Subject: Palletising robot with carton clamp, 1,000 a year

Hello,

We build end-of-line packing machines and sell them from a catalogue to food and drink plants. Our customers still stack heavy cartons by hand. We want a floor-mounted palletising robot arm, delivered with a clamp for cartons, and expect to sell 1,000 a year.

It must carry 180 kg at the flange, gripper included, out to 3,195 mm from its turning axis. The flange faces the floor throughout. Stacks are 1.8 m high, up to 2.2 m from the axis. Pallets stand all round, so the arm must reach straight behind from either side. It should swing at 120 degrees a second or more, turn a carton 270 degrees either way, and return to a taught point within 0.5 mm.

The clamp takes cartons 320 to 350 mm wide and up to 20 kg, often dusty. It must keep its grip when the electricity fails.

If the control loses the swing at full load, reach and speed, the machine itself must stop it at the end of its travel. Parts may need renewing afterwards. With the power off, every axis must hold still.

Our other grippers must fit too. They use the 125 mm circle of ISO 9409-1 with twelve M12 screws, a 160 mm pilot and a 10 mm dowel.

The foot must stand on a 950 mm square of concrete, and the whole machine must weigh no more than 1,300 kg. Plants move it with a fork truck whose tines are 100 x 40 mm. The halls are at 5 to 45 °C, with dust and hose water, so we need IP65. Supply is three-phase 400 V and air at 6 bar. The control cabinet stands apart and is not part of this job.

Processes and suppliers are your choice.

Regards,
Head of product, packing lines

## Design

**A flange that never tilts**

A six-axis arm could do this work, but a roll joint in the forearm would never be used. Its motor and reducer would weigh about 27 kg, like those of the last axis. At 2.5 m from the shoulder that adds 27 x 9.81 x 2.5 = 660 N m. Parallelogram rods would level the flange without a motor, but they bring a chain of pivots that need sealing and add play. I take five driven axes: A1 swing, A2 shoulder, A3 elbow, A5 wrist tilt and A6 carton turn. There is no A4. The control sets A5 against A2 and A3.

The shoulder is 350 mm out and 675 mm up. The upper arm is 1,350 mm, the forearm 1,220 mm and the wrist 280 mm. With the upper arm 5 degrees above level, reach is 350 + 1,350 cos 5° + 1,220 + 280 = 3,195 mm. To clear a 1.8 m stack by 50 mm, the A5 axis stands at 1,850 + 343 (jaws) + 250 (flange drop) = 2,443 mm. The straight arm gets there out to 2.49 m.

**Holding 180 kg at three metres**

At full reach the load alone puts 180 x 9.81 x 2.845 = 5.0 kN m on A2. With the links I estimate 9.7 kN m. The shoulder motor gives 36 N m continuously, so A2 has 36 x 192 x 0.85 = 5.9 kN m. Holding 9.7 on the motor alone would take 59 N m continuously. A counterweight 0.8 m behind the axis would need about 890 kg to take 7 kN m, which breaks the mass limit.

So I add an oil cylinder that presses into two nitrogen accumulators. Its bore is 63 mm and its rod 36 mm, which leaves 2,099 mm² of ring area. At full reach and 154 bar it pulls 32 kN on a lever of about 0.22 m, or 7.0 kN m. From 0 to 55 °C, loaded or empty, I estimate that at most 5.1 kN m is left for the drive at rest. Hot and moving fast, the gas reaches an estimated 223 bar. The bursting disc opens at 290.

| Axis | Needs | Continuous / peak |
|---|---|---|
| A1 | acceleration only; inertia about 3,520 kg m² | 3.8 / 6.0 kN m |
| A2 | up to 5.1 kN m at rest | 5.9 / 14.7 kN m |
| A3 | 180 x 9.81 x 1.5 = 2.6, about 3.9 with the links | 4.3 / 10.8 kN m |
| A5 | 180 x 9.81 x 0.28 = 0.49, about 0.65 with the wrist | 0.98 / 2.86 kN m |
| A6 | acceleration only | 0.61 / 1.77 kN m |

A1 reaches full speed in about 2.09 / (5,980 / 3,520) = 1.2 s. A3 has the thinnest margin.

Half a millimetre at 3,195 mm is about half an arc minute, so I buy two-stage cycloidal reducers. Their own main bearings carry the joint's moment. Every motor has a spring-applied brake.

**Past half a turn, and the stop there**

Reaching straight behind from both sides needs at least 180 degrees each way. I give A1 185. A fixed peg cannot allow that, because the dog would meet it from both sides within one turn. Instead, a dog on the A1 reducer's case pushes a slider along a track in the base, to 84 mm from its middle, before the stop acts.

At 120 degrees a second the swing holds 0.5 x 3,520 x 2.09² = 7.7 kJ, and about 8.1 with motor and gearing. A rubber buffer with 30 mm of travel would have to push back with 270 kN on average. I use a steel tube on each side of the slider, 45 mm outside, 4 mm wall and 135 mm long, which folds up over about 88 mm. At a low handbook force, 123 kN, it absorbs 10.8 kJ. A lost control may still drive the motor. At the motor's full 9.46 kN m that would add 9.46 x 0.088 / 0.315 = 2.6 kJ on the track's 0.315 m radius, 10.7 in all, and leave nothing for a swing that speeds up. So A1 gets a smaller amplifier, which gives 24 A at most instead of 38. The motor then adds 5.98 x 0.088 / 0.315 = 1.7 kJ, 9.8 in all. The amplifier is set to trip by itself at 125 degrees a second, where the sum is 10.5. The margin is small and the handbook formulas scatter widely, so one tube must be crushed in a press before release. It might also bend over instead of folding.

The motor could swing at 137 degrees a second, but the sum would then be 10.5 + 1.7 = 12.2 kJ, and between the rear foot bolts there is no room for a longer tube. So I keep the swing to 120.

**Lines through the joints**

A1 and A6 have hollow reducers with their motors beside the axis. Nine lines rise through the 84 mm bore of A1. Between their holders in base and column 1.2 m lies free, so 185 degrees becomes 154 degrees a metre, against 180 allowed for torsion cable. At A6 the air hose and valve cable run as two seven-turn spirals in a 60 mm bore, which take 350 degrees each way. The motor harness runs inside the upper arm. The tool conduit runs outside it, where it can be changed.

**Iron near the floor, aluminium far out**

At 1,000 a year, patterns and core boxes pay, while welded frames would distort and need straightening. Base, column and upper arm are sand cast in ductile iron, for stiffness. Forearm and wrist housing are A356-T6, because every kilogram there loads A2. Bearing faces, pilots and threads are milled, so the castings carry 4 mm of stock.

The reducer screws would crush bare aluminium, so hardened steel plates spread their load at A3 and A5. The pressure falls to 150 and 143 MPa, against a yield of 180. Sheet parts are laser cut and bent, which needs no dies of their own. Pinions are hobbed in 16MnCr5 and case-hardened.

**The clamp**

A 50 mm air cylinder with a 16 mm rod gives 0.5 MPa x 1,762 mm² = 880 N at 5 bar. One jaw is fixed. The other slides 70 mm on two rails, so the gap between the rubber faces runs from 302 to 372 mm. At full reach and speed, 20 kg pulls outward with 280 N, or 340 N combined with its weight. On dusty board, at a friction of 0.5, two faces hold 880 N. The valve clamps when it has no current.

**Putting together and servicing**

The cable tube goes into the A1 reducer on the bench, the reducer into the column, and the base is screwed on from below. Upper arm, forearm and wrist follow, with their reducers already fitted. The carrier screws of A2, A3 and A5 are reached through the motor barrels, so those motors go in afterwards. Each motor comes out with its pinion. The balancer hangs on two pins, and its gas is filled last. Gauge cartridges zero four axes, and A6 has a pair of marks.

**Against the brief**

- 180 kg at 3,195 mm: not shown yet, even at rest. A2 needs up to 5.1 of 5.9 kN m, A3 about 3.9 of 4.3. Those 9% on A3 rest on estimated masses and on a motor rating that usually holds only to 40 °C. Before release, forearm and wrist must be weighed and the maker asked for the rating at 45 °C. If the margin goes, A3 needs a larger motor. How warm the motors get in steady work is to be tested.
- Stack of 1.8 m at 2.2 m: met. The arm bends there, its elbow about 1.95 m high, and clears a pallet that begins 1 m out.
- Straight behind from either side: met, ±185 degrees.
- Swing of 120 degrees a second: set to 120, which turns the motor at 3,270 rpm. Torque at that speed is to be tested.
- Carton turn of 270 degrees: met, 350.
- Repeatability of 0.5 mm: to be tested. There are no encoders on the outputs.
- Cartons of 320 to 350 mm and 20 kg: met, by 302 to 372 mm and a holding force 2.5 times the pull.
- Grip without electricity: not met, as it holds only while air pressure lasts. A power cut may stop the compressor, and the air that the regulator's non-return valve traps leaks away in time, so the cylinder needs a spring-closed rod lock. With the jaw closed, only 9 mm of rod lies free between coupling and cylinder. Room for the lock has to be worked out, and it must be tested on soft cartons.
- Swing stopped by the machine: to be tested. On paper the tube takes about 10.8 kJ, against 9.8 with the motor still driving, and 10.5 at the trip speed. Both sums need the 24 A amplifier, which belongs in the control cabinet, so the buyer must still be asked to have it fitted there.
- Holding with the power off: brakes on all five axes, to be tested.
- Tool flange: met, with twelve M12 threads on a 125 mm circle, a 160 mm pilot and a 10 mm dowel hole.
- Foot on a 950 mm square: met, 830. The junction box overhangs behind.
- Mass of 1,300 kg: met. I specify 1,120 kg. Adding up the pieces gives nearer 1,170 with harness and oil, so the first machine must be weighed.
- Fork tines: met from front and rear through 120 x 70 mm slots. From the side they do not pass, and there are no lifting eyes.
- 5 to 45 °C: the balancer is sized for 0 to 55. Motors and reducers are to be tested at 45.
- IP65: to be tested, above all at the balancer's breather.
- 400 V and 6 bar: met. The motors are wound for 400 V, and the clamp works at 5 bar.

Some weak spots stay open. The rubber stops of A2, A3 and A5 catch only a slow or wrongly zeroed axis; from full speed the brakes must do it. A lost control won't call them, so a separate monitor must cut motors and brake supply in time; the stopping angles have to be measured first, and may cost speed. A6 has no mechanical stop, so only the control limits it. Turning on past 350 degrees would strain the valve cable and the clamp's air hose, so the monitor must limit A6 as well. If the crush tube folds at the high end of the estimates, the A1 case may slip on its screws and shear its dowel. After a crash the tube and cover screws are therefore renewed, the dowel is inspected and A1 is zeroed again. The neck of the wrist housing is thick and may hide a small shrinkage void, so first castings should be sectioned there.

The model that follows lacks the rod lock, and its release waits for that. It also waits for the monitor, which belongs in the control cabinet.

design.py (build123d, millimetres) builds the pieces and their assembly, and ends with product, the parts list, where each made piece names the folder of its shop programs. Its other words: bodies: what moves as one, the first standing still; joins: how the copies of a body hold; joints: a tree, each at 0 in the pose drawn; stops: copies that meet at the end of a range; loops: pins that close a linkage; couples: gears, screws, belts and cables; followers: pushed along until they touch; cables: drawn only; order: each copy with the way it comes from, and how far; show: about six seconds of the product at work; stands: false if it is held, hung or bolted down; mounted: what a wall, door or bench holds; pushed: stays until it is moved on; yearly: how many are made in a year; spec: the ratings, loads, sizes and flows of such a product; drives: what moves each axis; tools: tool points with their payload. Part 1 of 5:

FILE: design.py
"""Five-axis palletising robot, 180 kg at 3,195 mm, with a carton clamp.

Each link has its own frame: origin on the axis that carries it, x along the link, y to the robot's left.
"""
import math
from collections import defaultdict
from functools import cache
from typing import NamedTuple

from build123d import *


# ---------------------------------------------------------------- axes
SHOULDER_OUT, SHOULDER_UP = 350, 675
UPPER_ARM, FOREARM = 1350, 1220
WRIST_OUT, FLANGE_DOWN = 280, 250
POSE = {"A1": 0, "A2": -135, "A3": 90, "A5": 45, "A6": 0}
RANGE = {"A1": (-185, 185), "A2": (-140, -5), "A3": (0, 155), "A5": (-140, 122), "A6": (-350, 350)}  # A5 follows A2 and A3
SPEED = {"A1": 120, "A2": 111, "A3": 119, "A5": 225, "A6": 321}
PEAK = {"A1": 43}  # N m at the motor, where the amplifier gives less than the motor could take: the A1 stop relies on it
MASTER = {"A1": -20, "A2": -120, "A3": 110, "A5": 45, "A6": 0}  # where each axis is zeroed
OVERRUN = 1  # degrees past the controller's range at which A1 meets its stop

TO_LEFT, TO_RIGHT, DOWN = Rot(-90, 0, 0), Rot(90, 0, 0), Rot(180, 0, 0)  # each turns +z that way
TO_FRONT, TO_REAR = Rot(0, 90, 0), Rot(0, -90, 0)

STOCK = 4  # machining stock on the castings
PITCH = {3: 0.5, 4: 0.7, 5: 0.8, 6: 1, 8: 1.25, 10: 1.5, 12: 1.75, 16: 2, 20: 2.5, 24: 3}
CLEARANCE = {3: 3.4, 4: 4.5, 5: 5.5, 6: 6.6, 8: 9, 10: 11, 12: 13.5, 16: 17.5, 24: 26}
WASHER, SEALING_RING = {24: (25, 44, 4)}, {6: (6.2, 10, 1), 8: (8.2, 12, 1)}  # bore, outside, thickness
BONDED_SEAL = {12: (12.7, 18, 1.5), 18: (18.7, 26, 1.5)}  # for ports to ISO 9974
CAP_HEAD = {3: (5.5, 2.5), 4: (7, 3), 5: (8.5, 4), 6: (10, 5), 8: (13, 6), 10: (16, 8), 12: (18, 10), 16: (24, 14)}


def polar(radius, angle):
    return radius * math.cos(math.radians(angle)), radius * math.sin(math.radians(angle))


def ring(circle, count, start=0):
    return [polar(circle / 2, start + 360 * k / count) for k in range(count)]


def grid(xs, ys):
    return [(x, y) for x in xs for y in ys]


# ---------------------------------------------------------------- drives
class Motor(NamedTuple):
    """A housed servo motor with an IEC 60072 flange and a serrated shaft."""
    name: str
    rating: str
    kg: float
    stall: float  # N m, continuous
    peak: float
    frame: float
    length: float
    flange: float
    pilot: float
    circle: float
    screw: int
    shaft: float
    reach: float  # of the shaft, from the flange
    tie: int  # the thread in the shaft's end
    bearing: tuple
    seal: tuple  # runs on the pinion's sleeve
    plug: int  # the power socket's thread

    @property
    def holes(self):
        return ring(self.circle, 4, 45)


SHOULDER_MOTOR = Motor("Shoulder motor", "7 kW 19 A", 33, 36, 90, 192, 320, 16, 180, 215, 12, 38, 45, 8, (45, 85, 19), (55, 72, 8), 40)
ARM_MOTOR = Motor("Arm motor", "5.5 kW 15 A", 22, 27, 68, 155, 305, 14, 130, 165, 10, 32, 40, 8, (40, 80, 18), (45, 62, 8), 40)
WRIST_MOTOR = Motor("Wrist motor", "2.6 kW 8 A", 12, 12, 35, 122, 252, 12, 110, 130, 8, 24, 32, 6, (30, 62, 16), (35, 47, 7), 23)
PLUGS, RESOLVER_PLUG = {23: (1, 27, 66, 30), 40: (1.5, 46, 96, 70)}, 23  # thread: pitch, diameter, length, amperes
MOTOR_PILOT, SHAFT_SHOULDER, SERRATIONS, SERRATION_DEPTH = 3.5, 5, 18, 1.5
SERRATION_PLAY = 0.12  # off the shaft's diameter, or 0.04 a flank: the pinion's bore is hardened after broaching


class Reducer(NamedTuple):
    """z = 0 is the carrier's face, and the unit lies above it."""
    kg: float
    length: float
    case_d: float
    flange_d: float
    flange: tuple  # from, to
    case_screws: tuple  # thread, length, count, circle
    race_d: float  # the main bearings' outside
    section: float  # their width and height
    face_d: float  # the carrier's pilot
    bore: float
    carrier_screws: tuple  # thread, length, circle, angles in each quarter
    wall: float  # of the piece that the carrier is screwed to
    pins: int
    cranks: int
    cam_d: float
    gears: tuple  # module, teeth of the sun, teeth on a crankshaft, width
    chamber: tuple  # the oil room over the gears: diameter, top
    motor: Motor
    offset: tuple = None  # hollow units: module, teeth of the pinion, teeth of the centre wheel, from, to
    plate: tuple = (0, 0)  # width and thickness of the steel plates that spread the carrier's screws over aluminium
    tube_screws: tuple = None  # hollow units: thread, length and circle of the eight that hold the cable tube
    dowel_angle: float = 45

    @property
    def case_holes(self):
        return ring(self.case_screws[3], self.case_screws[2], 180 / self.case_screws[2])

    @property
    def carrier_holes(self):
        """None lies under a crankshaft."""
        holes = [polar(self.carrier_screws[2] / 2, a + 90 * k) for k in range(4) for a in self.carrier_screws[3]]
        return [hole for hole in holes if all(math.dist(hole, crank) > self.cam_d / 2 for crank in ring(self.crank_circle, self.cranks))]

    @property
    def dowel(self):
        return 10 if self.case_d > 250 else 5

    @property
    def case_dowel(self):
        return self.case_screws[3] / 2, 0

    @property
    def carrier_dowel(self):
        return polar(self.carrier_screws[2] / 2, self.dowel_angle)

    @property
    def tube_holes(self):
        return ring(self.tube_screws[2], 8)

    @property
    def crank_circle(self):
        return self.gears[0] * (self.gears[1] + self.gears[2])

    @property
    def pin_circle(self):
        return self.race_d - self.section

    @property
    def pin_d(self):
        return round(1.6 * self.pin_circle / self.pins)

    @property
    def throw(self):
        return round(0.3 * self.pin_circle / self.pins, 1)

    @property
    def discs(self):
        """From and to: the room between the main bearings."""
        return CASE_NOSE + self.section // 2 + 1 + self.section, self.length - 3 - self.section

    @property
    def gear_z(self):
        return self.length + 3

    @property
    def motor_offset(self):
        return self.offset[0] * (self.offset[1] + self.offset[2]) / 2

    @property
    def ratio(self):
        stages = self.pins * self.gears[2] / self.gears[1]
        return (stages + 1) * self.offset[2] / self.offset[1] if self.offset else stages


CASE_NOSE, CARRIER_PILOT, CORD = 5, 3, 3
DOWEL_PLAY, DOWEL_FLOAT = 0.03, 2  # across and along the slot that takes a dowel
REDUCERS = {
    "A1": Reducer(108, 105, 430, 516, (25, 53), (12, 50, 24, 474), 404, 22, 380, 108, (16, 55, 326, (-33, -11, 11, 33)), 30,
                  48, 3, 48, (2.5, 57, 42, 16), (416, 163), ARM_MOTOR, (2.5, 24, 108, 136, 156), tube_screws=(6, 20, 124)),
    "A2": Reducer(76, 105, 350, 414, (25, 75), (12, 70, 30, 382), 326, 20, 306, 60, (16, 55, 250, (-24, -8, 8, 24)), 30,
                  64, 3, 50, (2, 18, 54, 18), (280, 142), SHOULDER_MOTOR),
    "A3": Reducer(41, 87, 280, 340, (22, 62), (10, 60, 24, 310), 260, 16, 244, 50, (12, 50, 204, (-21, -7, 7, 21)), 28,
                  56, 3, 40, (1.5, 18, 60, 14), (230, 120), ARM_MOTOR, plate=(26, 5)),
    "A5": Reducer(14, 63, 194, 226, (12, 38), (6, 40, 32, 210), 184, 11, 172, 39, (8, 40, 148, (-14, 0, 14)), 22,
                  32, 2, 28, (1.25, 18, 54, 11), (172, 90), WRIST_MOTOR, plate=(17, 4)),
    "A6": Reducer(15, 66, 200, 246, (18, 38), (8, 40, 16, 223), 188, 11, 176, 74, (10, 20, 138, (-30, 0, 30)), 8,
                  40, 2, 23, (1.25, 66, 34, 10), (182, 109), WRIST_MOTOR, (1.5, 40, 110, 89, 103), tube_screws=(4, 12, 86), dowel_angle=180),
}
# The tool flange's ten M10, at 35 kN each and a friction of 0.15, pass 3,600 N m: twice the peak of A6.
# The plates bring the screws of A3 and A5 down to 150 and 143 MPa on castings that are heat-treated to T6 (yield 180).
A1, A2, A3, A5, A6 = REDUCERS.values()
EFFICIENCY = 0.85
TIE_SCREWS, MOTOR_SCREWS = {"A1": 30, "A2": 130, "A3": 110, "A5": 90, "A6": 40}, {"A1": 25, "A2": 30, "A3": 30, "A5": 25, "A6": 25}  # lengths

BASE_TOP, A2_FACE, A3_FACE, A5_FACE, FLANGE_THICK = 262, -20, -128, -42, 22  # where the carriers' faces lie
A1_SEAT = Pos(0, 0, BASE_TOP)
A2_SEAT, A3_SEAT, A5_SEAT = (Pos(0, y, 0) * TO_RIGHT for y in (A2_FACE, A3_FACE, A5_FACE))
A6_SEAT = Pos(0, 0, FLANGE_THICK)
TO_A2, TO_A3, TO_A5, TO_A6 = Pos(SHOULDER_OUT, 0, SHOULDER_UP), Pos(UPPER_ARM, 0, 0), Pos(FOREARM, 0, 0), Pos(WRIST_OUT, 0, -FLANGE_DOWN)


class Hollow(NamedTuple):
    """What a hollow axis has besides: the place of its motor, and a tube for the cables."""
    motor_z: float
    bearing_angle: float  # of the motor, seen from the axis
    motor_turn: float
    roof: float
    tube: tuple  # bore, shank, length
    foot: tuple  # the tube's flange: diameter, thickness
    bearing: tuple
    seal: tuple


# The tubes are the centre gears' axles. Their flanges stay shut up to 3,100 N m on A1 and 900 on A6, and the mesh puts 225 and 119 on them.
HOLLOW = {"A1": Hollow(185, 180, 90, 185, (84, 106, 195), (138, 8), (100, 125, 13), (95, 120, 12)),
          "A6": Hollow(138, 137, 115, 128, (60, 73, 132), (96, 5), (70, 90, 10), (68, 85, 8))}
TUBE_LAND, TUBE_PLAY, BEARING_FIT = 14, 0.06, 0.012  # the bearing's seat is k5
SNAP_WIDE, SNAP_THICK, SNAP_DEEP = 2.8, 1.5, 0.9  # the ring over the bearing, and its groove
A1_DRAIN, DRAIN_RING, A6_DRAIN = polar(A1.crank_circle / 2, 120), 14, (-157.5, 28)  # on A6 its angle and z
CASE_DRAIN = 25.5  # in pitches of the pins: the drain of A2 is lowest with the upper arm at -127, that of A3 at -106
A1_OIL_ANGLE, A1_OIL_LEVEL, A1_FILLER_R = -60, 156, 185  # the oil stands up to the input gears and their bearing


class Stop(NamedTuple):
    """A lug cast beside a reducer, in that reducer's frame. A buffer on its flank is met within 3 degrees past the controller's range."""
    radius: float
    angle: float  # of the buffer's face; between the two, if there are two
    long: float
    foot: float
    top: float
    flanks: tuple
    buffer: str = "Stop buffer"
    wide: float = 40


# These stops catch an axis that is jogged, wrongly zeroed or moved with its brake released; from full speed the brakes stop it.
BUFFERS = {"Stop buffer": (32, 10), "Shoulder buffer": (40, 30), "Elbow buffer": (40, 20), "Wrist buffer": (25, 10)}  # diameter, thickness
STOP_DRAFT, BUFFER_STUD = 2, (8, 12)


class Zero(NamedTuple):
    """A gauge cartridge on one link and a notch on the other, each in the frame of the reducer between them.
    The gauge pushes the cartridge's feeler out, and finds where it drops deepest."""
    radius: float
    angle: float  # of the cartridge
    turn: float  # from there to the notch
    z: float  # of the notched face
    side: int  # on which the cartridge lies

    def place(self, angle, off):
        return Rot(0, 0, angle) * Pos(self.radius, 0, self.z + self.side * off) * Rot(90 - 90 * self.side, 0, 0)

    @property
    def seat(self):
        return self.place(self.angle, FEELER_REACH + FEELER_GAP)

    @property
    def notch(self):
        return self.place(self.angle + self.turn, 0)


FEELER_REACH, FEELER_GAP, ZERO_EAR, ZERO_THREAD, NOTCH_DEEP = 30, 2, 18, (12, 1, 14), 1.2

# ---------------------------------------------------------------- base
FOOT, FOOT_CORNER, FOOT_THICK, BASE_WALL = 830, 225, 36, 24
BASE_ROWS = [(30, 368, 150, 60), (120, 352, 142, 70), (205, 334, 132, 80), (236, 312, 112, 100), (254, 250, 60, 150)]  # z, half width, half side, corner
REAR_ANCHORS = grid([-281], (-292, 292))  # they stand beside the track's ends, where a socket comes straight down
ANCHORS = [*grid([335], (238, -238)), *REAR_ANCHORS, *grid((238, -238), (335, -335))]  # for eight M24 bolts
LOCATORS, LOCATOR_D = [(0, 390), (0, -390)], 20
FORK_SLOT, FORK_FRAME, FORK_Z = (120, 70), (240, 146), 135
FORK_SPREAD = 510  # two tines of 100 x 40 pass straight through from front or rear, one each side of the harness
PLUG_FACE, PLUG_Z, PLUG_PAD, PLUG_WAY = -385, 140, (330, 200), (246, 116)
JUNCTION_SIZE, JUNCTION_DEEP, JUNCTION_SCREWS = (320, 180), 160, grid((-136, 136), (-50, 50))
A1_ZERO = Zero(270, -120, -MASTER["A1"], 21, 1)
# Trailing stop: a dog on the A1 case pushes a slider along its track, so that the axis turns more than once round before a buffer meets the track's end.
# Each buffer is a steel tube that stops the arm from full load, reach and speed by folding up, and is renewed after a crash.
DOG_REACH, DOG_TIP, DOG_ROOT = 330, 22, 46  # its tip is still on the nose's flat as the crush ends
TRACK_R, TRACK_PAD, TRACK_CORNER, TRACK_PLAY = 315, (132, 520), 10, 0.3
SLIDER_FOOT, SLIDER_NOSE, NOSE_CORNER, SLIDER_GAP = (70, 100, 53), (46, 40, 49), 8, 48
FOLD_ROOM = 60  # the tube folds in a bore between the slider's cheeks, clear of the track's floor
TRACK_BUFFER, BUFFER_SEAT = (37, 45, 135), (45.3, 5)  # bore, outside, length
TRACK_COVER, COVER_OUT, TRACK_SCREWS = (40, 400, 10), 44, [(47, 24 * (k - 5.5)) for k in range(12)]  # one on each side
DOG_LEAN = math.asin((DOG_ROOT - DOG_TIP) / (DOG_REACH - A1.flange_d / 2))
DOG_SLANT = DOG_LEAN - math.radians(RANGE["A1"][1] + OVERRUN - 180)  # of its flank to the nose, as the buffer touches
SLIDER_TRAVEL = round(SLIDER_NOSE[1] / 2 - NOSE_CORNER + (DOG_REACH * math.sin(DOG_LEAN) + DOG_TIP + NOSE_CORNER) / math.cos(DOG_SLANT)
                      - (TRACK_R - SLIDER_NOSE[0] / 2 + NOSE_CORNER) * math.tan(DOG_SLANT))

# ---------------------------------------------------------------- column
COLUMN_WALL, HUB_R, HUB_RING, MOUTH_R = 22, 195, 203, 156
SKIRT = [(0, 311), (252, 311), (252, 385), (246, 420), (228, 443), (205, 451), (0, 451)]  # r, z
SKIRT_BOSS, SKIRT_BOSS_TOP = 44, 362
SIDE_SLOPE = (0.17, 0.2)  # the shoulder's left face leans out toward the rear and the floor
SHOULDER_ROWS = [  # y on the axis, share of that lean, hub radius, then x, z of the nape, the heel and the toe, and their radius
    (-27, 0, 193, 75, 676, -110, 420, 175, 405, 44),
    (0, 0, HUB_R, 75, 677, -110, 420, 175, 405, 46),
    (60, 0.45, 193, 80, 676, -95, 418, 150, 402, 45),
    (118, 0.9, 190, 100, 674, -60, 412, 90, 400, 44),
    (143, 1, 184, 118, 672, -35, 412, 60, 404, 38),
    (154, 1, 170, 128, 668, -22, 416, 52, 410, 24)]
TAIL_ROWS = [  # x, right, left, bottom, top, edge radius
    (-512, -112, 34, 628, 680, 14), (-494, -128, 58, 602, 698, 20), (-440, -138, 96, 560, 702, 22), (-350, -148, 138, 500, 696, 22),
    (-230, -156, 170, 428, 684, 22), (-100, -160, 196, 405, 684, 22), (20, -152, 188, 405, 698, 22), (65, -134, 172, 405, 706, 22),
    (105, -92, 150, 410, 708, 22)]
WELL = [(-25, 70, 80), (-190, 88, 55), (-300, 44, 40), (-305, -80, 35), (-15, -55, 68)]  # x, y, r of its corners
WELL_DRAIN = [(-254, 116, 14), (-290, 60, 24), (-290, -90, 24), (-254, -112, 14)]
MOTOR_LEDGE, MOTOR_LEDGE_X, MOTOR_LEDGE_Z = (40, 150, 12), -220, (400, 445)  # between skirt and tail, it takes the A1 motor's rear screws
TAIL_WINDOWS = [[(-120, 545, 45), (-255, 575, 30)], [(-385, 612, 32)]]  # x, z, r
TAIL_POCKET, PIN_CORE = [(-458, 646, 30), (-400, 634, 42)], 30
HARNESS_WINDOW = [(-60, 520, 42), (-190, 520, 42)]
BOX_AT, BOX_SIZE, BOX_HIGH, BOX_WALL, BOX_CORNER = (-362, -32, 716), 150, 78, 5, 9
BOX_SCREWS, LID_SCREWS, LID_THICK = [(-40, -30), (-40, 30)], grid((-67, 67), (-67, 67)), 3
GASKET_THICK, LID_SPACER = 3, (4.3, 8, 2)  # the lid is drawn down on the spacers, and squeezes the foam by a third
BOARD, BOARD_X, BOARD_SCREWS = (96, 112), -17, grid((-43, 43), (-51, 51))
BOX_GLANDS, BOARD_PLUG_X, BOARD_PLUGS = [(47, 19 * k - 47.5) for k in range(6)], 22, [17 * k - 42.5 for k in range(6)]
STAY_FOOT, HOSE_FOOT, PAD_Z = (-320, 124), (-40, -138), 704
SHOULDER_STOPS = [Stop(233, 150, 44, -20, 54, (-1,)), Stop(234, 225.5, 70, -5, 116, (1,), "Shoulder buffer")]
A2_ZERO = Zero(220, -12, MASTER["A2"], 12, -1)
BARREL_RIBS = [(-12, 44, 108), (94, 26, 94), (109, 52, 98)]  # angle, width, length
RIM_PAD, RIM_PAD_AT = (60, 24), Pos(-40, 171, 688)

# ---------------------------------------------------------------- upper arm
UPPER_WALL, UPPER_SECTIONS = 15, 30
UPPER_ROWS = [  # x, y of the inner and of the outer ridge, half width, crease radius: it leaves one ring, bows out, and comes back to the other
    (205, -91, -205, -91, 205, 200), (205, -120, -198, -126, 201, 194), (208, -144, -152, -168, 184, 156), (216, -165, -126, -246, 168, 105),
    (230, -184, -92, -318, 162, 66), (256, -197, 20, -364, 160, 36), (300, -204, 185, -392, 157, 20), (380, -209, 350, -404, 151, 16),
    (500, -213, 500, -405, 143, 16), (680, -219, 680, -403, 132, 16), (860, -222, 860, -398, 123, 16), (1020, -225, 1030, -392, 117, 16),
    (1110, -225, 1200, -386, 115, 20), (1160, -220, 1370, -368, 122, 40), (1176, -212, 1465, -318, 140, 90), (1180, -201, 1512, -245, 163, 150),
    (1181, -186, 1519, -186, 169, 164)]
UPPER_CORE = [(20, -205, -350, 138), (130, -205, -369, 143), (300, -220, -384, 139), (500, -228, -389, 128), (860, -237, -382, 108), (1100, -240, -375, 100), (1290, -240, -364, 100)]  # x, inner, outer, half width
SHOULDER_ROOF, ELBOW_ROOF = A2.chamber[1] + UPPER_WALL - A2_FACE, A3.chamber[1] + UPPER_WALL - A3_FACE  # -y of the gear rooms' roofs
UPPER_DOMES = {45: [(144, 130), (152, 215), (138, 280), (112, 318), (64, 342)], 1340: [(128, ELBOW_ROOF), (118, 290), (93, 320), (52, 343)]}  # x: r, -y
CORE_HORNS = 100  # x at which the core ends bluntly on each side of the A2 gear room
UPPER_CROWN = (0.2, 0.3)  # slope of the inner and outer facets
SHOULDER_WINDOW, ELBOW_WINDOW, CORE_HOLE = [(-10, 0, 72), (90, 0, 88)], [(1290, 0, 58), (1360, 0, 58)], [(1095, 0, 21)]
UPPER_CLAMPS, UPPER_BOSSES = [(420, -410, 10), (1080, -392, -30)], [(570, -398, -45), (730, -396, -45)]
UPPER_EARTH = (40, 14, 40)  # a boss in the shoulder window: x, height, angle of the lug
INNER_CLAMPS, INNER_CLAMP_WALL = [(220, -366, 0), (1190, -360, 0)], 30  # they keep the harness off the windows' edges
REAR_LUG = ((-45, 8), 240, 12, 46)  # on the A2 case: its angles, its radius, where it begins, its width
FRONT_LUG_ANGLE = -135
FRONT_LUG, FRONT_LUG_Y = [(242, 0, 10), (180, 22, 32)], (96, 134)  # its striking flank lies flat on the buffer

# ---------------------------------------------------------------- forearm
FORE_WALL, FORE_SECTIONS, BARREL_R, ELBOW_MOUTH = 14, 30, 150, [(0, 2, 133)]
FORE_ROWS = [  # x, right, left, bottom, top, edge radius
    (-162, -100, 20, -32, 150, 16), (-148, -120, 42, -62, 182, 18), (-110, -126, 52, -110, 194, 18), (-55, -127, 60, -143, 198, 18),
    (0, -127, 66, -152, 200, 18), (60, -127, 71, -141, 201, 18), (125, -127, 70, -100, 202, 18), (200, -128, 52, -54, 202, 18),
    (300, -131, 26, -37, 201, 18), (450, -138, 2, -36, 197, 18), (620, -148, -20, -38, 190, 18), (800, -159, -45, -40, 177, 18),
    (960, -169, -71, -44, 158, 18), (1090, -174, -84, -78, 131, 18), (1220, -170, -92, -92, 100, 18)]
TIP = [(0, 34), (113, 34), (113, 62), (109, 105), (102, 128), (88, 141), (60, 147), (0, 150)]  # r, and z over the A5 carrier
FORE_PADS, FORE_PAD, FORE_PAD_Z = [(-105, -45), (282, -52)], (46, 84), 222
TIP_HOLE = [(1030, 0, 26)]
FORE_CLAMPS, FORE_BOSSES = [(460, -143, 120), (900, -170, 85)], [(840, -166, 0)]
ELBOW_STOP = Stop(198, 20, 56, -12, 65, (-1, 1), "Elbow buffer", 46)  # the loaded forearm rests on it with 19 kN, or 15 MPa over the pad
ELBOW_DOG, ELBOW_GAP = [(-38, 6, 6), (16, 5, 5), (-52, 38, 6)], 3  # out from the buffer's middle, back from the flank, r
A3_ZERO = Zero(186, -44, -MASTER["A3"], A3.flange[0], -1)

# ---------------------------------------------------------------- wrist
WRIST_BARREL = [(0, -49), (111, -49), (110, -30), (101, 25), (97, 54), (92, 60), (0, 60)]  # r, y
WRIST_MOUTH_R = 85
WRIST_POT = [(0, -194), (124, -194), (124, -150), (121, -122), (112, -105), (98, -98), (0, -96)]  # r, z
WRIST_ROWS = [  # y, then x, z, r of the root, the belly and the nose of the web between barrel and pot
    (-36, 20, -50, 42, 130, -142, 26, 215, -128, 24), (-26, 20, -50, 50, 130, -142, 34, 215, -128, 28),
    (0, 20, -50, 52, 130, -142, 37, 215, -128, 30), (40, 24, -58, 34, 132, -142, 35, 215, -128, 28),
    (66, 36, -80, 14, 138, -138, 28, 215, -126, 24)]
WRIST_POCKET = [(84, -108, 15), (138, -146, 18), (140, -104, 14), (112, -78, 15)]  # x, z, r
MOTOR_PAD, MOTOR_PAD_THICK = 128, 24
WRIST_PLUGS = [(73, -130), (90, -138)]  # angle, z
WRIST_PAD, WRIST_PAD_AT, PAD_SLOT = (80, 42), (287, -91, -88), (40, 12, 5)
WRIST_STOP = Stop(136, -9, 44, -26, 37, (-1, 1), "Wrist buffer", 30)
WRIST_DOG, WRIST_GAP = [(-36, 6, 6), (8, 6, 6), (-50, 30, 6)], 1
A5_ZERO = Zero(WRIST_STOP.radius, WRIST_STOP.angle - MASTER["A5"], MASTER["A5"], WRIST_STOP.top - 2, 1)
WRIST_CLAMP, TAB, TAB_AT, TAB_SCREW = (228, -72), (72, 62, 3), (364, -56, -93), (-22, 4)
TERMINAL_BOX, TERMINAL_CENTRE = (116, 72, 150), (370, -68)  # x, z
UPRIGHT_Y, UPRIGHT_THICK, UPRIGHT_BOTTOM, UPRIGHT_PAD, UPRIGHT_SCREWS = -128, 6, -186, (60, 36, -152), [(-15, 0), (15, 0)]

# ---------------------------------------------------------------- balancer
# Filled to 105 bar at 20 C with the arm upright. The stroke of 258 drives 0.54 l into 1.8 l of nitrogen, taken as a real gas: 154 bar at rest, 194 when quick,
# and 223 when quick at 55 C, which is 47 kN and 77% of what bursts the disc.
# At rest at full reach it takes 7.0 of the 9.7 kN m on A2; loaded or empty, from 0 to 55 C, the drive is left with 5.1 at most, of its 5.9.
RELIEF_BAR, ACCUMULATOR_BAR, ACCUMULATOR_LITRES = 290, 330, 0.95
BALANCER_Y, TAIL_PIN, ARM_PIN = -235, (-460, 650), (15, 226)  # x, z on the column and on the upper arm
EYE_R, EYE_WIDE, EYE_BEARING, EYE_SHOULDER = 47, 34, (35, 72, 28), 66
PIN_SEAT, PIN_FLANGE, PIN_COLLAR = (40, 50), (84, 13), (44, 5)  # diameter, length
PIN_SCREWS, PIN_SINK, PIN_FILLET, PIN_BOSS_R = ring(64, 6), 8.5, 0.8, 44  # the flange stays shut up to 2.1 kN m, and gets 1.5
THRUST_RING = (44.5, PIN_FLANGE[0], 1.8)  # bore, outside, thickness: between pin and eye, it keeps the balancer from rolling on its bearings
PIN_FACE = BALANCER_Y + EYE_BEARING[2] / 2 + PIN_COLLAR[1] + PIN_FLANGE[1]
BORE, BARREL_D, ROD_D = 63, 84, 36
EYE_REACH, EYE_NECK, CAP_THICK, BARREL_END, BARREL_NECK = 75, 46, 14, 476, 78  # lengths are from the tail pin
EYE_ROUND = (35, 22)  # diameter and length of the neck's end, which clears the breather however the eye screws home
BARREL_THREAD, ROD_THREAD = (68, 2, 22), (24, 1.5, 26)  # diameter, pitch, length. 300 N m preload the rod's threads to 70 kN
PISTON_LONG, GLAND_IN, GLAND_OUT, GLAND_D, ROD_LONG = 34, 38, 10, 90, 362  # the piston stays off the gland with the buffer crushed
ROD_NECK, ROD_FLATS, BARREL_FLATS, SPANNER_HOLES = (34, 14), 30, (80, 135, 26), ring(66, 2)  # the barrel's flats: across, place, length
BAND_THICK, PISTON_BAND, ROD_BAND, METAL_GAP = 1.5, 5.6, 9.7, 0.15  # guide bands keep piston and rod off the metal
CUP_HIGH, CUP_LONG, CUP_GROOVE, WIPER_GROOVE = 4, 5.7, 6.3, 4  # the seals' grooves are those of ISO 5597
BACK_UP = 1.4  # width of the PTFE ring on the dry side of each O-ring of gland and manifold
PORT_Z, PORT_D, PORT_RINGS, ACCUMULATOR_THREAD, FITTING_THREAD = 432, 8, (422, 442), (18, 1.5, 14), (12, 1.5, 12)
MANIFOLD_THICK, MANIFOLD_R, MANIFOLD_EAR, EAR_ANGLES = 60, 52, (110, 136, 44), (22.5, 157.5)  # the ear's port, flat end and width
PIPE_CLAMP, PIPE_CLAMP_Z, CLAMP_POST, CLAMP_POST_Z = (25, 3, 83), 106, (19, 70), 40  # they bear the tool conduit: width, thickness, reach; across, long
ACCUMULATOR_D, ACCUMULATOR_LONG, ACCUMULATOR_WALL, ACCUMULATOR_NECK = 126, 153, 8, 20

# ---------------------------------------------------------------- tool flange and gripper
TOOL_CIRCLE, TOOL_PILOT, TOOL_BORE = 125, 160, 60
TOOL_HOLES, TOOL_DOWEL = ring(TOOL_CIRCLE, 12, 15), (TOOL_CIRCLE / 2, 0)
TRAY_WIDE, TRAY_RIGHT, TRAY_LEFT, SIDE_THICK, SIDE_Z = 412, -222, 272, 4, (-70, 36)
PLATE_HALF, PLATE_Z, TOOL_SINK, PLATE_CHAMFER = 111, (-22, 3), 12, 1
SHIM, DECK_GAP = (200, 20, 1), 1.5  # the welded tray drops over the plate with this room; shims of 0.5 to 1.5 are picked to fill it
PLATE_LONG = TRAY_WIDE - 2 * SHIM[2]
SIDE_SCREWS, SIDE_SCREW_Z = (-78, -26, 26, 78), -11
JAW_BOTTOM, JAW_OPEN, JAW_STROKE = -343, -106, 70
RAIL_X, RAIL_SCREWS, CARRIAGE_SCREWS, GUIDE_HIGH = 160, (-90, -30, 30, 90), grid((-13, 13), (-13, 13)), 28
CARRIAGE_LONG = 64  # each is rated 175 N m in pitch, and the jaw puts 87 on it
# With the jaw open, all twelve flange screws lie free between the beam's notch and the cylinder.
BEAM, BEAM_NOTCH, BEAM_SINK = (400, 65, 50), (130, 31), 20
CYLINDER, CYLINDER_Y, CYLINDER_SCREWS = (80, 118), 76, grid((-33, 33), (83, 101))
COUPLING, COUPLING_NECK, COUPLING_STUD = (30, 69), (11, 24), (10, 18)  # across, long
VALVE_AT, REGULATOR_AT, HOSE_HOLES = (166, -82), (166, 28), [(-112, 80), (104, -34), (98, -86)]
# Cable and hose pass A6 as two spirals, one between the turns of the other. 350 degrees wind one turn on or off: they bend to radius 18 to 25, in a bore of 30.
SPIRAL_R, SPIRAL_TURNS, SPIRAL_PITCH, SPIRAL_Z, SPIRAL_LEAD, SPIRAL_TOP_R = 21, 7, 13, 48, 36, 15
GRIP_R, GRIP_WELL, GRIP_END = 19, (64, 10), -18  # the plate grips their lower ends, in a well under the bore


# ================================================================ features
def outline(corners):
    """A face round circles (u, v, r), given anticlockwise: their arcs, joined by tangents."""
    if len(corners) == 1:
        return Face(Wire.make_circle(corners[0][2], Plane(corners[0][:2])))
    normals = [math.degrees(math.atan2(b[1] - a[1], b[0] - a[0]) - math.acos((a[2] - b[2]) / math.dist(a[:2], b[:2])))
               for a, b in zip(corners, [*corners[1:], corners[0]])]
    on = lambda corner, angle: Vector(corner[:2]) + Vector(polar(corner[2], angle))
    edges = []
    for k, corner in enumerate(corners):
        start, end = normals[k - 1], normals[k]
        edges.append(Edge.make_three_point_arc(on(corner, start), on(corner, start + (end - start) % 360 / 2), on(corner, end)))
        edges.append(Edge.make_line(on(corner, end), on(corners[(k + 1) % len(corners)], end)))
    return Face(Wire(edges))


def lofted(sections, ruled=False):
    """A solid through (plane, corners) sections."""
    return Solid.make_loft([(plane * outline(corners)).outer_wire() for plane, corners in sections], ruled)


def even(rows, count):
    """Rows at even steps, on curves that pass through the given ones and never overshoot them."""
    steps = [math.dist(a, b) for a, b in zip(rows, rows[1:])]
    rates = [[(v - u) / h for u, v in zip(a, b)] for a, b, h in zip(rows, rows[1:], steps)]
    slopes = [rates[0], *([2 * p * q / (p + q) if p * q > 0 else 0 for p, q in zip(a, b)] for a, b in zip(rates, rates[1:])), rates[-1]]
    out = []
    for i in range(count):
        s, k = i * sum(steps) / (count - 1), 0
        while k < len(steps) - 1 and s > steps[k]:
            s, k = s - steps[k], k + 1
        t, h = s / steps[k], steps[k]
        out.append([(1 + 2 * t) * (1 - t) ** 2 * a + t * (1 - t) ** 2 * h * p + t * t * (3 - 2 * t) * b + t * t * (t - 1) * h * q
                    for a, b, p, q in zip(rows[k], rows[k + 1], slopes[k], slopes[k + 1])])
    return out


def prism(corners, plane, start, end, draft=0):
    """The outline drawn out along the plane's normal; draft in degrees narrows it toward the end."""
    less = abs(end - start) * math.tan(math.radians(draft))
    if not draft:
        return Solid.extrude(plane.offset(start) * outline(corners), plane.z_dir * (end - start))
    return lofted([(plane.offset(start), corners), (plane.offset(end), [(u, v, r - less) for u, v, r in corners])], ruled=True)


def oblong(wide, high, radius, centre=(0, 0)):
    """The corners of a rounded rectangle."""
    return [(centre[0] + u * (wide / 2 - radius), centre[1] + v * (high / 2 - radius), radius) for u, v in ((1, 1), (-1, 1), (-1, -1), (1, -1))]


def turned(profile, at=Location()):
    """The (r, z) profile revolved about z."""
    with BuildPart() as part:
        with BuildSketch(Plane.XZ):
            Polygon(*profile, align=None)
        revolve(axis=Axis.Z)
    return at * part.solid()


def solid_of(profile, at=Location()):
    return turned([(0, profile[0][1]), *profile, (0, profile[-1][1])], at)


def round_bar(d, start, end, at=Location(), bore=0):
    return turned([(bore / 2, start), (d / 2, start), (d / 2, end), (bore / 2, end)], at)


def block(xs, ys, zs):
    return Solid.make_box(xs[1] - xs[0], ys[1] - ys[0], zs[1] - zs[0], Plane((xs[0], ys[0], zs[0])))


class Seat(NamedTuple):
    """A milled round face or bore. z of `at` points to the cutter; cored is the hole that is there before; a lead-in marks a fit."""
    at: Location
    d: float
    top: float
    floor: float
    cored: float = 0
    lead_in: float = 0

    def solids(self):
        r, c = self.d / 2, self.lead_in
        wall = [(r, self.top - c), (r + c, self.top)] if c else [(r, self.top)]
        return [turned([(0, self.floor), (r, self.floor), *wall, (0, self.top)], self.at)]


class Flat(NamedTuple):
    """A milled plane face, at z = 0 of `at`; with a corner radius, a pocket."""
    at: Location
    size: tuple
    top: float
    corner: float = 0

    def solids(self):
        x, y = self.size[0] / 2, self.size[1] / 2
        return [self.at * (prism(oblong(*self.size, self.corner), Plane.XY, 0, self.top) if self.corner else block((-x, x), (-y, y), (0, self.top)))]


class Notch(NamedTuple):
    """A V of 90 degrees along x, in the face z = 0 of `at`."""
    at: Location
    long: float

    def solids(self):
        corners = [(-self.long / 2, y * NOTCH_DEEP, z * NOTCH_DEEP) for y, z in ((0, -1), (1, 0), (-1, 0))]
        return [self.at * Solid.extrude(Face(Wire.make_polygon(corners)), (self.long, 0, 0))]


class Holes(NamedTuple):
    """Holes from z = 0 of `at` downward: "drill", "flat" (a counterbore), "tap" or "ream". above: how far rough metal may stand over them."""
    at: Location
    points: list
    d: float
    depth: float
    kind: str = "drill"
    fine: float = 0
    above: float = 0

    @property
    def pitch(self):
        return self.fine or PITCH[self.d]

    @property
    def drill(self):
        """The drill's diameter, and the depth of that diameter."""
        if self.kind == "tap":
            return round(self.d - self.pitch + 0.01, 1), self.depth + 3 * self.pitch
        return (self.d - 0.2, self.depth + 1) if self.kind == "ream" else (self.d, self.depth)

    def solids(self):
        d, depth = self.drill
        point = 0 if self.kind == "flat" else d / 2 * math.tan(math.radians(20))
        step = [(d / 2, -self.depth), (self.d / 2, -self.depth)] if d != self.d else []
        hole = turned([(0, -depth - point), (d / 2, -depth), *step, (self.d / 2, self.above), (0, self.above)])
        return [place * hole for place in self.places()]

    def places(self, z=0):
        return [self.at * Pos(x, y, z) for x, y in self.points]

    def threads(self):
        return [thread(False, self.d, 0, -self.depth, place, self.pitch) for place in self.places()] if self.kind == "tap" else []


CENTRE = [(0, 0)]


def thread(male, d, start, end, at=Location(), pitch=None):
    return {"male": male, "d": d, "pitch": pitch or PITCH[d], "from": point(at, 0, 0, start), "to": point(at, 0, 0, end)}


def threads(cuts):
    return [t for cut in cuts if isinstance(cut, Holes) for t in cut.threads()]


def point(frame, *xyz):
    return [round(v, 4) for v in (frame * Pos(*xyz)).position]


def way(frame, *xyz):
    return [round(v, 6) for v in ((frame * Pos(*xyz)).position - frame.position).normalized()]


def machine(cuts):
    """Takes the cuts out of the part that is being built."""
    add([solid for cut in cuts for solid in cut.solids()], mode=Mode.SUBTRACT)


def pilot_bore(d):
    """For a standard spigot: the play outlasts the scatter of a milled bore."""
    return d + round(0.04 + d / 4000, 2)


def case_seat(unit, at):
    """Face, spigot bore, screw ring and dowel for a reducer's case."""
    face, (size, length, _, _) = at * Pos(0, 0, unit.flange[1]) * DOWN, unit.case_screws
    return [Seat(face, unit.flange_d + 10, STOCK + 1, 0, unit.case_d - 3 * STOCK),
            Seat(face, pilot_bore(unit.case_d), 0, unit.flange[1] - unit.length - 2, unit.chamber[0] - 4, 1),
            Holes(face, unit.case_holes, size, length - (unit.flange[1] - unit.flange[0]) + 3, "tap"),
            Holes(face, [unit.case_dowel], unit.dowel, unit.dowel + 1, "ream")]


def carrier_seat(unit, at, face_d, cored):
    """Pilot recess, screw holes and dowel for a reducer's carrier."""
    return [Seat(at, face_d, CARRIER_PILOT + STOCK + 3, CARRIER_PILOT, cored),
            Seat(at, pilot_bore(unit.face_d), CARRIER_PILOT, 0, cored, 0.5),
            Holes(at, unit.carrier_holes, CLEARANCE[unit.carrier_screws[0]], unit.wall + STOCK + 1),
            Holes(at, [unit.carrier_dowel], unit.dowel, unit.dowel + 1, "ream")]


def tube_recess(axis):
    """Diameter and depth of the room for a cable tube's flange and screws."""
    d, thick = HOLLOW[axis].foot
    return d + 3, thick + REDUCERS[axis].tube_screws[0] + 1


def motor_place(axis):
    """A motor's flange, in the frame of its reducer."""
    unit = REDUCERS[axis]
    if unit.offset:
        hollow = HOLLOW[axis]
        return Pos(*polar(unit.motor_offset, hollow.bearing_angle), hollow.motor_z) * Rot(0, 0, hollow.motor_turn)
    return Pos(0, 0, -unit.wall) * Rot(0, 0, {"A2": 180, "A3": 0, "A5": 90}[axis]) * DOWN


def motor_seat(axis, at, face_d, high=STOCK + 1):
    """Face, pilot, seal bore and threads for a motor; on a hollow axis the seal is that of the cable tube."""
    unit, motor, face = REDUCERS[axis], REDUCERS[axis].motor, at * motor_place(axis)
    sunk = MOTOR_PILOT + 1
    cuts = [Seat(face, face_d, high, 0), Seat(face, pilot_bore(motor.pilot), 0, -sunk, 0, 0.5), Holes(face, motor.holes, motor.screw, MOTOR_SCREWS[axis] - motor.flange + math.ceil(1.5 * PITCH[motor.screw]), "tap")]
    if unit.offset:
        (bore, outside, wide), ceiling = HOLLOW[axis].seal, at * Pos(0, 0, unit.chamber[1]) * DOWN
        return [*cuts, Seat(face, unit.offset[0] * (unit.offset[1] + 2) + 7, -sunk, unit.offset[3] - HOLLOW[axis].motor_z - 12),
                Seat(ceiling, outside, 0, -wide - 1, 0, 1), Seat(ceiling, bore + 4, -wide - 1, unit.chamber[1] - HOLLOW[axis].roof - STOCK)]
    bore, outside, wide = motor.seal
    return [*cuts, Seat(face, outside, -sunk, -sunk - wide - 3, 0, 1), Seat(face, bore + 4, -sunk - wide - 3, -unit.wall - CARRIER_PILOT - STOCK - 3)]


def gear_room(unit, at):
    """The cored room for a reducer's spigot and gears, with stock on the bore."""
    bore, (d, top) = unit.case_d / 2 - STOCK, unit.chamber
    mouth, step = unit.flange[1] - STOCK - 2, unit.length - 1
    return turned([(0, mouth), (bore, mouth), (bore - 0.5, step), (d / 2 + 0.5, step), (d / 2, top - 5), (d / 2 - 1.5, top - 1.5), (d / 2 - 5, top), (0, top)], at)


def boss(at, d, deep):
    """A round pad with draft whose rough top stands over z = 0 by 1 mm less than the stock."""
    return turned([(0, -deep), (d / 2 + min(deep / 8, 3.4), -deep), (d / 2, STOCK - 1), (0, STOCK - 1)], at)


def stud_seat(at, d, size, depth):
    return [Seat(at, d + 6, STOCK, 0), Holes(at, CENTRE, size, depth, "tap")]


def stop_place(stop, at):
    return at * Rot(0, 0, stop.angle) * Pos(stop.radius, -sum(stop.flanks) * (stop.long / 2 + BUFFERS[stop.buffer][1]))


def stop_lug(stop, at):
    return prism(oblong(stop.wide, stop.long, 4), Plane(stop_place(stop, at)), stop.top, stop.foot, -STOP_DRAFT)


def buffer_seats(stop, at):
    below = BUFFERS[stop.buffer][0] / 2 + 3
    return [stop_place(stop, at) * Pos(0, side * stop.long / 2, stop.top) * Rot(side * (STOP_DRAFT - 90), 0, 0) * Pos(0, side * below) for side in stop.flanks]


def buffer_thread(at):
    return Holes(at, CENTRE, BUFFER_STUD[0], BUFFER_STUD[1] + 3, "tap", above=1)


def pin_seat(at):
    """For a balancer pin: its spigot is pressed into an H7 bore, and its flange screwed to the face."""
    return [Seat(at, 2 * PIN_BOSS_R + 12, STOCK + 1, 0), Seat(at, PIN_SEAT[0], 0, -PIN_SEAT[1] - 1, 0, 1), Holes(at, PIN_SCREWS, 8, 18, "tap")]


def oil_port(at, depth, bore=9):
    """M16 x 1.5 for a magnetic plug, drilled on into the oil room."""
    return [Holes(at, CENTRE, 16, 12, "tap", 1.5, 6), Holes(at, CENTRE, bore, depth)]


def zero_ear(zero, at):
    return prism([(0, 0, 13), (-34, 0, 24)], Plane(at * zero.seat), 0, -ZERO_EAR, 2)


def zero_port(zero, at):
    """Tapped through the ear from the reducer's side, in one set-up with the reducer's seat."""
    return Holes(at * zero.seat * Pos(0, 0, -ZERO_EAR) * DOWN, CENTRE, ZERO_THREAD[0], ZERO_EAR + 3, "tap", ZERO_THREAD[1], 1)


# ================================================================ base
PLUG_PAD_AT = Pos(PLUG_FACE, 0, PLUG_Z) * TO_REAR
JUNCTION_AT = PLUG_PAD_AT * Rot(0, 0, -90)
FORK_PLANES = [Plane(Rot(0, 0, 45 + 90 * k) * Pos(0, 0, FORK_Z) * Plane.YZ.location) for k in range(4)]
BASE_DRAIN = A1_SEAT * Pos(*A1_DRAIN, -A1.wall) * DOWN  # under the carrier's oil hole, in reach from a fork slot
BASE_POST = 24
BASE_CLAMP_AT = A1_SEAT * Pos(-205, 0, -A1.wall - BASE_POST) * DOWN
ANCHOR_SEAT = (50, FOOT_THICK - 2)  # beside the track, the seats run out to the edge
EARTH_AT = Pos(-321, REAR_ANCHORS[1][1], ANCHOR_SEAT[1])
BUFFER_Y = SLIDER_NOSE[1] / 2 - BUFFER_SEAT[1]
TRACK_AT, TRACK_DEEP, TRACK_END = Pos(-TRACK_R, 0, BASE_TOP), SLIDER_FOOT[2] + TRACK_PLAY, SLIDER_TRAVEL + BUFFER_Y + TRACK_BUFFER[2]
TRACK_FLOOR, TRACK_SIDES = TRACK_AT * Pos(0, 0, -TRACK_DEEP), [TRACK_AT * Rot(0, 0, turn) for turn in (0, 180)]

BASE_CUTS = [
    Seat(DOWN, FOOT + 110, STOCK + 1, 0, 680),
    *(Seat(Pos(x, y) * DOWN, LOCATOR_D, 0, -22, 0, 0.5) for x, y in LOCATORS),
    Seat(A1_SEAT * Pos(0, 0, -A1.wall) * DOWN, A1.carrier_screws[2] + 34, STOCK + 1, 0, 80),
    *carrier_seat(A1, A1_SEAT, A1.case_d + 10, 80),
    Seat(A1_SEAT, tube_recess("A1")[0], 0, -tube_recess("A1")[1], 80),
    *(Seat(Pos(x, y, ANCHOR_SEAT[1]), ANCHOR_SEAT[0], 12, 0) for x, y in ANCHORS if (x, y) not in REAR_ANCHORS),
    *(Flat(Pos(x - 60, y, ANCHOR_SEAT[1]), (ANCHOR_SEAT[0] + 120, ANCHOR_SEAT[0] + 1), STOCK, ANCHOR_SEAT[0] // 2) for x, y in REAR_ANCHORS),
    *(Seat(Pos(x, y, ANCHOR_SEAT[1]), CLEARANCE[24], 0, 1.5 - FOOT_THICK) for x, y in ANCHORS),
    Holes(EARTH_AT, CENTRE, 8, 18, "tap"), *stud_seat(BASE_CLAMP_AT, 30, 10, 16),
    *oil_port(BASE_DRAIN, A1.wall + 0.5),
    Flat(PLUG_PAD_AT, (PLUG_PAD[1] + 2, PLUG_PAD[0] + 20), 2 * STOCK),
    Holes(JUNCTION_AT, JUNCTION_SCREWS, 8, 16, "tap"),
    Flat(TRACK_AT, (TRACK_PAD[0] + 6, TRACK_PAD[1] + 10), STOCK + 1, TRACK_CORNER), Flat(TRACK_FLOOR, (SLIDER_FOOT[0] + TRACK_PLAY, 2 * TRACK_END), TRACK_DEEP, TRACK_CORNER),
    *(Holes(at, TRACK_SCREWS, 10, 23, "tap") for at in TRACK_SIDES),
    Seat(A1_SEAT * A1_ZERO.notch, 32, STOCK, 0), Notch(A1_SEAT * A1_ZERO.notch, 26)]


def octagon(half, side, radius):
    x = half - radius
    return [(u, v, radius) for u, v in ((x, side), (side, x), (-side, x), (-x, side), (-x, -side), (-side, -x), (side, -x), (x, -side))]


def base_drum(rows, wall=0):
    return lofted([(Plane.XY.offset(z), octagon(half - wall, side - radius * 0.2, radius - wall)) for z, half, side, radius in rows], ruled=True)


def track_pad(bottom):
    return prism(oblong(*TRACK_PAD, 14, (-TRACK_R, 0)), Plane.XY, BASE_TOP + STOCK, bottom, -1.2)


@cache
def base_skin():
    with BuildPart() as part:
        add(prism(octagon(FOOT / 2, FOOT_CORNER - 20, 45), Plane.XY, -STOCK, FOOT_THICK, 3))
        add(base_drum(BASE_ROWS))
        add(turned([(0, -20), (A1.case_d / 2, -20), (A1.case_d / 2 - 4, CARRIER_PILOT + STOCK), (0, CARRIER_PILOT + STOCK)], A1_SEAT))
        add([prism(oblong(*FORK_FRAME, 40), plane, 310, 366, 12) for plane in FORK_PLANES])
        add(prism(oblong(130, PLUG_PAD[0] + 16, 12, (PLUG_FACE + 58, 0)), Plane.XY, FOOT_THICK - 4, PLUG_Z + PLUG_PAD[1] / 2, 1.2))
        add([track_pad(FORK_Z + FORK_SLOT[1] / 2 + 5), boss(A1_SEAT * A1_ZERO.notch, 20, 44)])
    return part.solid()


@cache
def base_rooms():
    """The open underside, the ways for the forks, the way to the junction box and the way up the axis."""
    ceiling = BASE_TOP - A1.wall - STOCK
    rows = [(-STOCK - 1, *BASE_ROWS[0][1:]), BASE_ROWS[1], (ceiling - 30, *BASE_ROWS[2][1:]), (ceiling - 14, *BASE_ROWS[3][1:]), (ceiling, *BASE_ROWS[4][1:])]
    with BuildPart() as hollow:
        add(base_drum(rows, BASE_WALL))
        add([track_pad(PLUG_Z + PLUG_WAY[1] / 2 + 1), boss(BASE_CLAMP_AT, 28, BASE_POST)], mode=Mode.SUBTRACT)
    return [hollow.solid(), round_bar(HOLLOW["A1"].tube[0] + 8, ceiling - 5, BASE_TOP + 12),
            *(prism(oblong(*FORK_SLOT, 8, (side * FORK_SPREAD / 2, FORK_Z)), Plane.YZ, -340, 340) for side in (-1, 1)),
            prism(oblong(PLUG_WAY[1], PLUG_WAY[0], 20), Plane(PLUG_PAD_AT), -120, STOCK + 6)]


def make_base():
    with BuildPart() as part:
        add(base_skin())
        add(base_rooms(), mode=Mode.SUBTRACT)
        machine(BASE_CUTS)
    return part.part


SLIDER_CHEEK = (SLIDER_FOOT[1] - SLIDER_NOSE[1]) / 2
SLIDER_ENDS = [Rot(0, 0, turn) * Pos(0, -SLIDER_NOSE[1] / 2, FOLD_ROOM / 2) * TO_RIGHT for turn in (0, 180)]
SLIDER_CUTS = [cut for at in SLIDER_ENDS for cut in (Flat(at, (SLIDER_GAP, FOLD_ROOM + 24), SLIDER_CHEEK), Seat(at, FOLD_ROOM, SLIDER_CHEEK, 0, SLIDER_GAP),
                                                     Seat(at, BUFFER_SEAT[0], 0, -BUFFER_SEAT[1], 0, 0.5))]


def make_trailing_stop():
    with BuildPart() as part:
        with BuildSketch():
            Rectangle(*SLIDER_FOOT[:2])
        extrude(amount=SLIDER_FOOT[2])
        with BuildSketch(Plane.XY.offset(SLIDER_FOOT[2])):
            RectangleRounded(*SLIDER_NOSE[:2], NOSE_CORNER)
        extrude(amount=SLIDER_NOSE[2])
        machine(SLIDER_CUTS)
    return part.part


def make_track_buffer():
    return make_ring(*TRACK_BUFFER)


def make_track_cover():
    with BuildPart() as part:
        with BuildSketch():
            with Locations((COVER_OUT, 0)):
                RectangleRounded(*TRACK_COVER[:2], 8)
            with Locations(TRACK_SCREWS):
                Circle(CLEARANCE[10] / 2, mode=Mode.SUBTRACT)
        extrude(amount=TRACK_COVER[2])
    return part.part


# ================================================================ column
COLUMN_A2 = TO_A2 * A2_SEAT
TAIL_PIN_AT = Pos(TAIL_PIN[0], PIN_FACE, TAIL_PIN[1]) * TO_RIGHT
COLUMN_BUFFERS = [at for stop in SHOULDER_STOPS for at in buffer_seats(stop, COLUMN_A2)]
WELL_POST = 32
WELL_POST_AT = Pos(-55, -80, SKIRT[-1][1] + WELL_POST)
WELL_CLAMP_AT = WELL_POST_AT * Rot(0, 0, 220)
SKIRT_POST_AT = Pos(0, -SKIRT[1][0], 374) * TO_RIGHT
SKIRT_CLAMP_AT = SKIRT_POST_AT * Pos(0, 0, CLAMP_POST[1])
TAIL_POST_AT = Pos(-450, 0, 548) * DOWN
TAIL_CLAMP_AT = TAIL_POST_AT * Rot(0, 0, 145)
COLUMN_PADS = [Pos(*STAY_FOOT, PAD_Z), Pos(*HOSE_FOOT, PAD_Z), *(Pos(BOX_AT) * Pos(x, y) for x, y in BOX_SCREWS)]
COLUMN_PORTS = [A1_SEAT * Rot(0, 0, A1_OIL_ANGLE) * Pos(250, 0, A1_OIL_LEVEL) * TO_FRONT, Pos(*polar(A1_FILLER_R, A1_OIL_ANGLE), SKIRT[-1][1])]  # level and filler
COLUMN_CUTS = [
    *case_seat(A1, A1_SEAT), *motor_seat("A1", A1_SEAT, 198),
    *carrier_seat(A2, COLUMN_A2, A2.flange_d + 6, 66), *motor_seat("A2", COLUMN_A2, 276),
    *pin_seat(TAIL_PIN_AT),
    *map(buffer_thread, COLUMN_BUFFERS), *stud_seat(WELL_POST_AT, 30, 10, 16), *(Holes(at, CENTRE, 10, 18, "tap", above=1) for at in (SKIRT_POST_AT, TAIL_POST_AT)),
    *(cut for at in COLUMN_PADS for cut in stud_seat(at, 30, 6, 14)),
    Flat(RIM_PAD_AT, (RIM_PAD[0] + 12, RIM_PAD[1] + 12), STOCK), Holes(RIM_PAD_AT, CENTRE, 6, 14, "tap"),
    *(cut for at in COLUMN_PORTS for cut in oil_port(at, 46)), zero_port(A2_ZERO, COLUMN_A2)]


def shoulder(rows, wall=0):
    """The barrel round the A2 motor, drawn down on to the skirt."""
    sections = []
    for y, lean, hub, *corners, radius in rows:
        dx, dz = (lean * s for s in SIDE_SLOPE)
        plane = Plane((SHOULDER_OUT, y, SHOULDER_UP), (1, -dx, 0), (-dx, -1, -dz))
        sections.append((plane, [(0, 0, hub - wall), *((x - SHOULDER_OUT, z - SHOULDER_UP, radius - wall) for x, z in zip(corners[::2], corners[1::2]))]))
    return lofted(sections)


def tail(rows, wall=0):
    """The beam that carries the balancer; top and bottom fall away from the parting at y = 0."""
    sections = []
    for x, right, left, bottom, top, r in even(rows, 14):
        y0, y1, z0, z1 = right + wall + r, left - wall - r, bottom + wall + r, top - wall - r
        sections.append((Plane.YZ.offset(x), [(y, z, r) for y, z in ((0, z0), (y1, z0 + y1 / 10), (y1, z1 - y1 / 25), (0, z1), (y0, z1 + y0 / 25), (y0, z0 - y0 / 10))]))
    return lofted(sections)


@cache
def column_skin():
    with BuildPart() as part:
        add(turned(SKIRT))
        lobe = turned([(0, SKIRT[0][1]), (SKIRT_BOSS / 2, SKIRT[0][1]), (SKIRT_BOSS / 2, SKIRT_BOSS_TOP - 8), (SKIRT_BOSS / 2 - 10, SKIRT_BOSS_TOP), (0, SKIRT_BOSS_TOP)])
        with PolarLocations(A1.case_screws[3] / 2 + 2, A1.case_screws[2], 180 / A1.case_screws[2]):
            add(lobe)
        add(shoulder(even(SHOULDER_ROWS, 14)))
        add(turned([(0, -29), (HUB_RING - 1, -29), (HUB_RING, 0), (HUB_RING - 0.5, 10), (0, 10)], TO_A2 * TO_LEFT))
        add(tail(TAIL_ROWS))
        add(prism(oblong(*MOTOR_LEDGE, (MOTOR_LEDGE_X, 0)), Plane.XY, *MOTOR_LEDGE_Z))
        add([prism(oblong(30, wide, 8, (HUB_RING - 16, 0)), Plane(TO_A2 * TO_RIGHT * Rot(0, 0, angle)), 0, -long, 1.2) for angle, wide, long in BARREL_RIBS])
        add([boss(TAIL_PIN_AT, 2 * PIN_BOSS_R, 130), zero_ear(A2_ZERO, COLUMN_A2), prism(oblong(*RIM_PAD, 6), Plane(RIM_PAD_AT), STOCK - 1, -20, -4)])
        add([stop_lug(stop, COLUMN_A2) for stop in SHOULDER_STOPS])
        add([solid_of([(20, -24), (16, 0)], COLUMN_PORTS[0]), solid_of([(19, -36), (15, 0)], TAIL_POST_AT), *(boss(at, 28, 30) for at in COLUMN_PADS)])
    return part.solid()


@cache
def column_rooms():
    """The gear room, and the one hollow of barrel, well and tail with its windows."""
    floor, seat = SKIRT[-1][1], A2_FACE + A2.wall + STOCK
    with BuildPart() as hollow:
        add(shoulder([(seat, *SHOULDER_ROWS[1][1:]), SHOULDER_ROWS[2], (128, 1, *SHOULDER_ROWS[3][2:])], COLUMN_WALL))
        add(tail([(-415, -140, 108, 544, 700, 16), *TAIL_ROWS[3:6]], COLUMN_WALL))
        add(prism(WELL, Plane.XY, floor - 10, 790))
        split(bisect_by=Plane.XY.offset(floor - 1))
        add(prism(WELL_DRAIN, Plane.XY, floor - 40, floor + 80))
        add(round_bar(2 * MOUTH_R, seat + 20, 240, TO_A2 * TO_LEFT))
        add([prism(window, Plane.XZ, -240, -60) for window in TAIL_WINDOWS])
        add([prism(HARNESS_WINDOW, Plane.XZ, 80, 190), prism(TAIL_POCKET, Plane.XZ, -45, 108), round_bar(PIN_CORE, -115, 15, TAIL_PIN_AT)])
        add(boss(WELL_POST_AT, 28, WELL_POST + 5), mode=Mode.SUBTRACT)
    return [hollow.solid(), gear_room(A1, A1_SEAT)]


def make_column():
    with BuildPart() as part:
        add(column_skin())
        add(column_rooms(), mode=Mode.SUBTRACT)
        machine(COLUMN_CUTS)
    return part.part


# ================================================================ upper arm
UPPER_A3 = TO_A3 * A3_SEAT
ARM_PIN_AT = Pos(ARM_PIN[0], PIN_FACE, ARM_PIN[1]) * TO_RIGHT
UPPER_CLAMP_SEATS = [Pos(at) * TO_RIGHT * Rot(0, 0, swivel) for at, swivel in zip(UPPER_CLAMPS, (18, 0))]
INNER_CLAMP_SEATS = [Pos(at) * TO_LEFT for at in INNER_CLAMPS]
UPPER_STUDS = UPPER_CLAMP_SEATS + [Pos(at) * TO_RIGHT for at in UPPER_BOSSES]
UPPER_PORTS = [*(A2_SEAT * Pos(x, 0, A2.chamber[1] + UPPER_WALL) for x in (-50, 110)), *(UPPER_A3 * Pos(x, 0, A3.chamber[1] + UPPER_WALL) for x in (-85, 35))]
UPPER_EARTH_AT = A2_SEAT * Pos(UPPER_EARTH[0], 0, A2.chamber[1] + UPPER_WALL + UPPER_EARTH[1]) * Rot(0, 0, 180 + UPPER_EARTH[2])
UPPER_EARTH_THREAD = Holes(UPPER_EARTH_AT, CENTRE, 8, 16, "tap", above=1)
UPPER_CUTS = [
    *case_seat(A2, A2_SEAT), *case_seat(A3, UPPER_A3), *pin_seat(ARM_PIN_AT), UPPER_EARTH_THREAD,
    *(cut for at in UPPER_STUDS for cut in stud_seat(at, 30, 10, 16)),
    *(Holes(at * Pos(0, 0, -INNER_CLAMP_WALL) * DOWN, CENTRE, 10, INNER_CLAMP_WALL + 3, "tap", above=1) for at in INNER_CLAMP_SEATS),
    *(oil_port(at, 0)[0] for at in UPPER_PORTS)]


def facets(near, far, flank):
    inner, outer = UPPER_CROWN
    return [(near, 0), (near + inner * flank, -flank), (far - outer * flank, -flank), (far, 0), (far - outer * flank, flank), (near + inner * flank, flank)]


def upper_body(rows):
    """Six facets with rounded creases, which widen into a circle at each ring."""
    sections = []
    for x0, y0, x1, y1, half, r in rows:
        across = Vector(x1 - x0, y1 - y0, 0)
        sections.append((Plane((x0, y0, 0), across, across.cross(Vector(0, 0, 1))), [(u, v, r) for u, v in facets(r, across.length - r, half - r)]))
    return lofted(sections)
